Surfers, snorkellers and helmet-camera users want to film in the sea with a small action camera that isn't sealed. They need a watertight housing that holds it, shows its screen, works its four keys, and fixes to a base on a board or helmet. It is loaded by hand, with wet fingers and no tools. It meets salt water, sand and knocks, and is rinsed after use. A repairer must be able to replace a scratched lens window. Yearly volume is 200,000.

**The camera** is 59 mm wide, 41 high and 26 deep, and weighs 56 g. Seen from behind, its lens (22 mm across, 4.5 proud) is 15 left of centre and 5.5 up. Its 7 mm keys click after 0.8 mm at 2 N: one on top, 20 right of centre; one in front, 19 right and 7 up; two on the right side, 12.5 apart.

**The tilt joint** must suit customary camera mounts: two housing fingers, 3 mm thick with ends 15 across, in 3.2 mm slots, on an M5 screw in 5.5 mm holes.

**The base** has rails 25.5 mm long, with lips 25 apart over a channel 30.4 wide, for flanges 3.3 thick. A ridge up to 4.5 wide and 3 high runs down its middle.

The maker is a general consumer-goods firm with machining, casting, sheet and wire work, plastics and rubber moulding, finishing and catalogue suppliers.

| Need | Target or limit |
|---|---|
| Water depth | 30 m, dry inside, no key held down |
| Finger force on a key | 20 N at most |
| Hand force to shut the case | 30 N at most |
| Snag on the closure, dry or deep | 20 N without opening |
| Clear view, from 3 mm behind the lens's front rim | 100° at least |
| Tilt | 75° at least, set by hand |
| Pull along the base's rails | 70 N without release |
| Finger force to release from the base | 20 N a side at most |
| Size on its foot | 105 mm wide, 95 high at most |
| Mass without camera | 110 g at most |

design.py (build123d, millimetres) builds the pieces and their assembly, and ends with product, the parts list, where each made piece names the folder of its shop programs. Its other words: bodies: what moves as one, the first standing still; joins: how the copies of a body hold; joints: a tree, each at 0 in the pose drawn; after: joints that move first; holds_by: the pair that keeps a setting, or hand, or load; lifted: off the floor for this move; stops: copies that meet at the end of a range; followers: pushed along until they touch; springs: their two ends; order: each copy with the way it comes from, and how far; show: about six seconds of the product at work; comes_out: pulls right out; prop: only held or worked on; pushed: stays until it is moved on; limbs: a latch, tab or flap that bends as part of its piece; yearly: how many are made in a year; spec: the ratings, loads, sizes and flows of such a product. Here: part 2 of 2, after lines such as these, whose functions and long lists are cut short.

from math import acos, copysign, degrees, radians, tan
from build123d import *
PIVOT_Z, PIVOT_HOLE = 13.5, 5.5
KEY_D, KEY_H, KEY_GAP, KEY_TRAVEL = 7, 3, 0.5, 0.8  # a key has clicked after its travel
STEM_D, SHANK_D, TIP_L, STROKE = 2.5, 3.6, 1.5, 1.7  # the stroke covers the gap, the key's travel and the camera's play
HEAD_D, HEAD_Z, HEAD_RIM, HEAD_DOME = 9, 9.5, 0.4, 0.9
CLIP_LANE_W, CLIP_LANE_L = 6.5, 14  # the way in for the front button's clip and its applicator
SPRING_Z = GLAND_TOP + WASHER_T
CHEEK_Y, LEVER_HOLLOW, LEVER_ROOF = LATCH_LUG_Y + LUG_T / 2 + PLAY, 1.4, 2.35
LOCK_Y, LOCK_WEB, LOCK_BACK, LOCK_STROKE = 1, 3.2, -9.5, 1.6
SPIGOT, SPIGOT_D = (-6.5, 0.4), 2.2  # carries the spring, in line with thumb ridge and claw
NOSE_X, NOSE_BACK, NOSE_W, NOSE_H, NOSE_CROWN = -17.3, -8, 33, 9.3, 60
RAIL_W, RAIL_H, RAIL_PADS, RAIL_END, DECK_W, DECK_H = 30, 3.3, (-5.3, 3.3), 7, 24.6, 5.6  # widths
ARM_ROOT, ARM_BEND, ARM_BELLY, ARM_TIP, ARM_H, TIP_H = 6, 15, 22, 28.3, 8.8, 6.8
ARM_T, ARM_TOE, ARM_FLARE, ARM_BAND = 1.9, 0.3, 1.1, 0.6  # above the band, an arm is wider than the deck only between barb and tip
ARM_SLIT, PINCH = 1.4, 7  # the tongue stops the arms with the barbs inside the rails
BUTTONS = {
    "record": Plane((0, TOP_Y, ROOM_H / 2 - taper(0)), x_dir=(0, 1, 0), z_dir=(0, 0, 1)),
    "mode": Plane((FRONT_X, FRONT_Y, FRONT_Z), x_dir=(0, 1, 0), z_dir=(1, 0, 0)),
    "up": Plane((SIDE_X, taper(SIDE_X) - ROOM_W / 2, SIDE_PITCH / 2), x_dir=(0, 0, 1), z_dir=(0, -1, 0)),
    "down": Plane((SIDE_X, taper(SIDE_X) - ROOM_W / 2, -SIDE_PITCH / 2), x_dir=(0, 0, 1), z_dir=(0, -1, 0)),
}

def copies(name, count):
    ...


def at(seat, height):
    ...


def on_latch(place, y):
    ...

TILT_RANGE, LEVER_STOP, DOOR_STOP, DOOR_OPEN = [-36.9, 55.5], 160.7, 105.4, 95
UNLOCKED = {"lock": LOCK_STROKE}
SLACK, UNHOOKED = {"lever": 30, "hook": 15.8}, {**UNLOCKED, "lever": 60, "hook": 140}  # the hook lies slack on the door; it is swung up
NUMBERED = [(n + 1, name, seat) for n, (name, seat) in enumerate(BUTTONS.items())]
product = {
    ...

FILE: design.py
    "stops": [
        {"joint": "lever", "at": 0, "between": ["Latch lever-1", "Body-1"]},
        {"joint": "lever", "at": LEVER_STOP, "between": ["Latch lever-1", "Door-1"]},
        *[{"joint": "lock", "at": end, "between": ["Latch lock-1", "Latch lever-1"]} for end in (0, LOCK_STROKE)],
        {"joint": "door", "at": DOOR_STOP, "between": ["Door-1", "Buckle-1"]},
        *[{"joint": name, "at": 0, "between": [f"E-clip-{n}", "Body-1"]} for n, name, _ in NUMBERED],
        *[{"joint": name, "at": STROKE, "between": [f"Plunger-{n}", f"Button washer-{n}"]} for n, name, _ in NUMBERED],
    ],

    "followers": [{"joint": "hook", "between": ["Latch hook-1", "Door-1"], "pushed": True},  # it lies on the door by its weight, and a hand swings it up
                  *[{"joint": f"{name} key", "between": [f"Camera key-{n}", f"Plunger-{n}"], "toward": -1} for n, name, _ in NUMBERED]],
    "limbs": [{"name": f"{name} arm", "of": "Buckle-1", "at": [ARM_ROOT, side * (DECK_W - ARM_T) / 2, 0], "axis": [0, 0, -side], "range": [0, PINCH],
               "box": [[RAIL_END, min(side * inner, side * NOSE_W), -1], [ARM_TIP + 1, max(side * inner, side * NOSE_W), PIVOT_Z]]}
              for name, side in (("near", -1), ("far", 1)) for inner in [DECK_W / 2 - ARM_T - 0.1]],
    "springs": [{"copy": "Lock spring-1", "from": ["lock", on_latch(SPIGOT, LOCK_Y)], "to": ["lever", on_latch(SPIGOT, CHEEK_Y)]},
                *[{"copy": f"Button spring-{n}", "from": ["housing", at(seat, SPRING_Z)], "to": [f"{name} button", at(seat, HEAD_Z)]} for n, name, seat in NUMBERED]],
    "order": [
        {"put": ["Buckle-1"]},
        {"put": ["Cap nut-1"], "from": [0, -1, 0], "travel": 12},
        {"group": "housing", "steps": [
            {"put": ["Body-1"]},
            *[{"put": put, "from": [1, 0, 0], "travel": 12} for put in (["Window seal-1"], ["Window-1"], ["Bezel-1"], copies("Bezel screw", 8))],
            *[{"put": [copy], "from": seat.z_dir, "travel": 14} for n, _, seat in NUMBERED
              for copy in (f"Stem ring-{2 * n - 1}", f"Stem ring-{2 * n}", f"Button washer-{n}", f"Button spring-{n}", f"Plunger-{n}")],
            *[{"put": [f"E-clip-{n}"], "path": [[0, CLIP_LANE_L / 2, 0], [-40, 0, 0]] if name == "mode" else [[-25, 0, 0]]} for n, name, _ in NUMBERED],
            {"put": ["Camera-1", *copies("Camera key", 4)], "from": [-1, 0, 0], "travel": 35},  # the user puts it in last, through the open door
            {"group": "door", "steps": [
                {"put": ["Door-1"]},
                {"put": ["Door gasket-1"], "from": [1, 0, 0], "travel": 10},
                {"put": copies("Cushion pad", 2), "from": [1, 0, 0], "travel": 10}]},
            {"put": ["@door"], "from": [-1, 0, 0], "travel": 15},
            {"put": ["Hinge pin-1"], "from": [0, -1, 0], "travel": 75},
            {"group": "lever", "steps": [
                {"put": ["Latch lock-1"]},
                {"put": ["Lock spring-1"], "from": [0, 1, 0], "travel": 10},
                {"put": ["Latch lever-1"], "from": [0, 0, 1], "travel": 12}]},  # the spring, squeezed on its spigot, then holds the lock between the cheeks
            # The latch is pinned with its lever standing open, and then shut
            {"put": ["@lever"], "path": [[8, 0, 0], [0, 0, 12]]},
            {"put": ["Lever pin-1"], "from": [0, 1, 0], "travel": 50},
            {"put": ["Latch hook-1"], "path": [[-1.5, 0, 0], [0, 0, 12]]},
            {"put": ["Hook pin-1"], "from": [0, -1, 0], "travel": 55}]},
        {"put": ["@housing"], "from": [0, 0, 1], "travel": 20},
        {"group": "thumbscrew", "steps": [{"put": ["Thumb bolt-1"]}, {"put": ["Thumb knob-1"], "from": [0, 1, 0], "travel": 10}]},  # moulded round the bolt's head
        {"put": ["@thumbscrew"], "from": [0, 1, 0], "travel": 55},
    ],
    "spec": {
        "size": [50, None, 82], "grams": 90, "ip": 68,
        "work": [{"drive": name, "by": "finger", "out": f"{name} key", "travel": KEY_TRAVEL, "newtons": 2} for name in BUTTONS],
        "loads": [{"in": "Body-1", "bar": 3}, {"joint": "lever", "newtons": 50}, {"on": "Window-1", "newtons": 160, "way": [-1, 0, 0]}],  # 30 m of water, which presses from outside
    },
    "show": [
        {"move": {"record": STROKE, "mode": STROKE, "up": STROKE, "down": STROKE}, "seconds": 0.4},
        {"move": {"record": 0, "mode": 0, "up": 0, "down": 0, "thumbscrew": 180}, "seconds": 0.5},
        {"move": {"tilt": 30}, "seconds": 0.6},
        {"move": {"tilt": 0}, "seconds": 0.5},
        {"move": {"thumbscrew": 0, **UNLOCKED}, "seconds": 0.3},
        {"move": SLACK, "seconds": 0.4},
        {"move": UNHOOKED, "seconds": 0.6},
        {"move": {"door": DOOR_OPEN}, "seconds": 0.9},
        {"move": {"camera": 32}, "seconds": 0.7},
        {"move": {"camera": 0}, "seconds": 0.6},
        {"move": {"door": 0}, "seconds": 0.7},
        {"move": SLACK, "seconds": 0.5},
        {"move": {"lever": 0, "hook": 0}, "seconds": 0.3},
        {"move": {"lock": 0}, "seconds": 0.2},
    ],
}
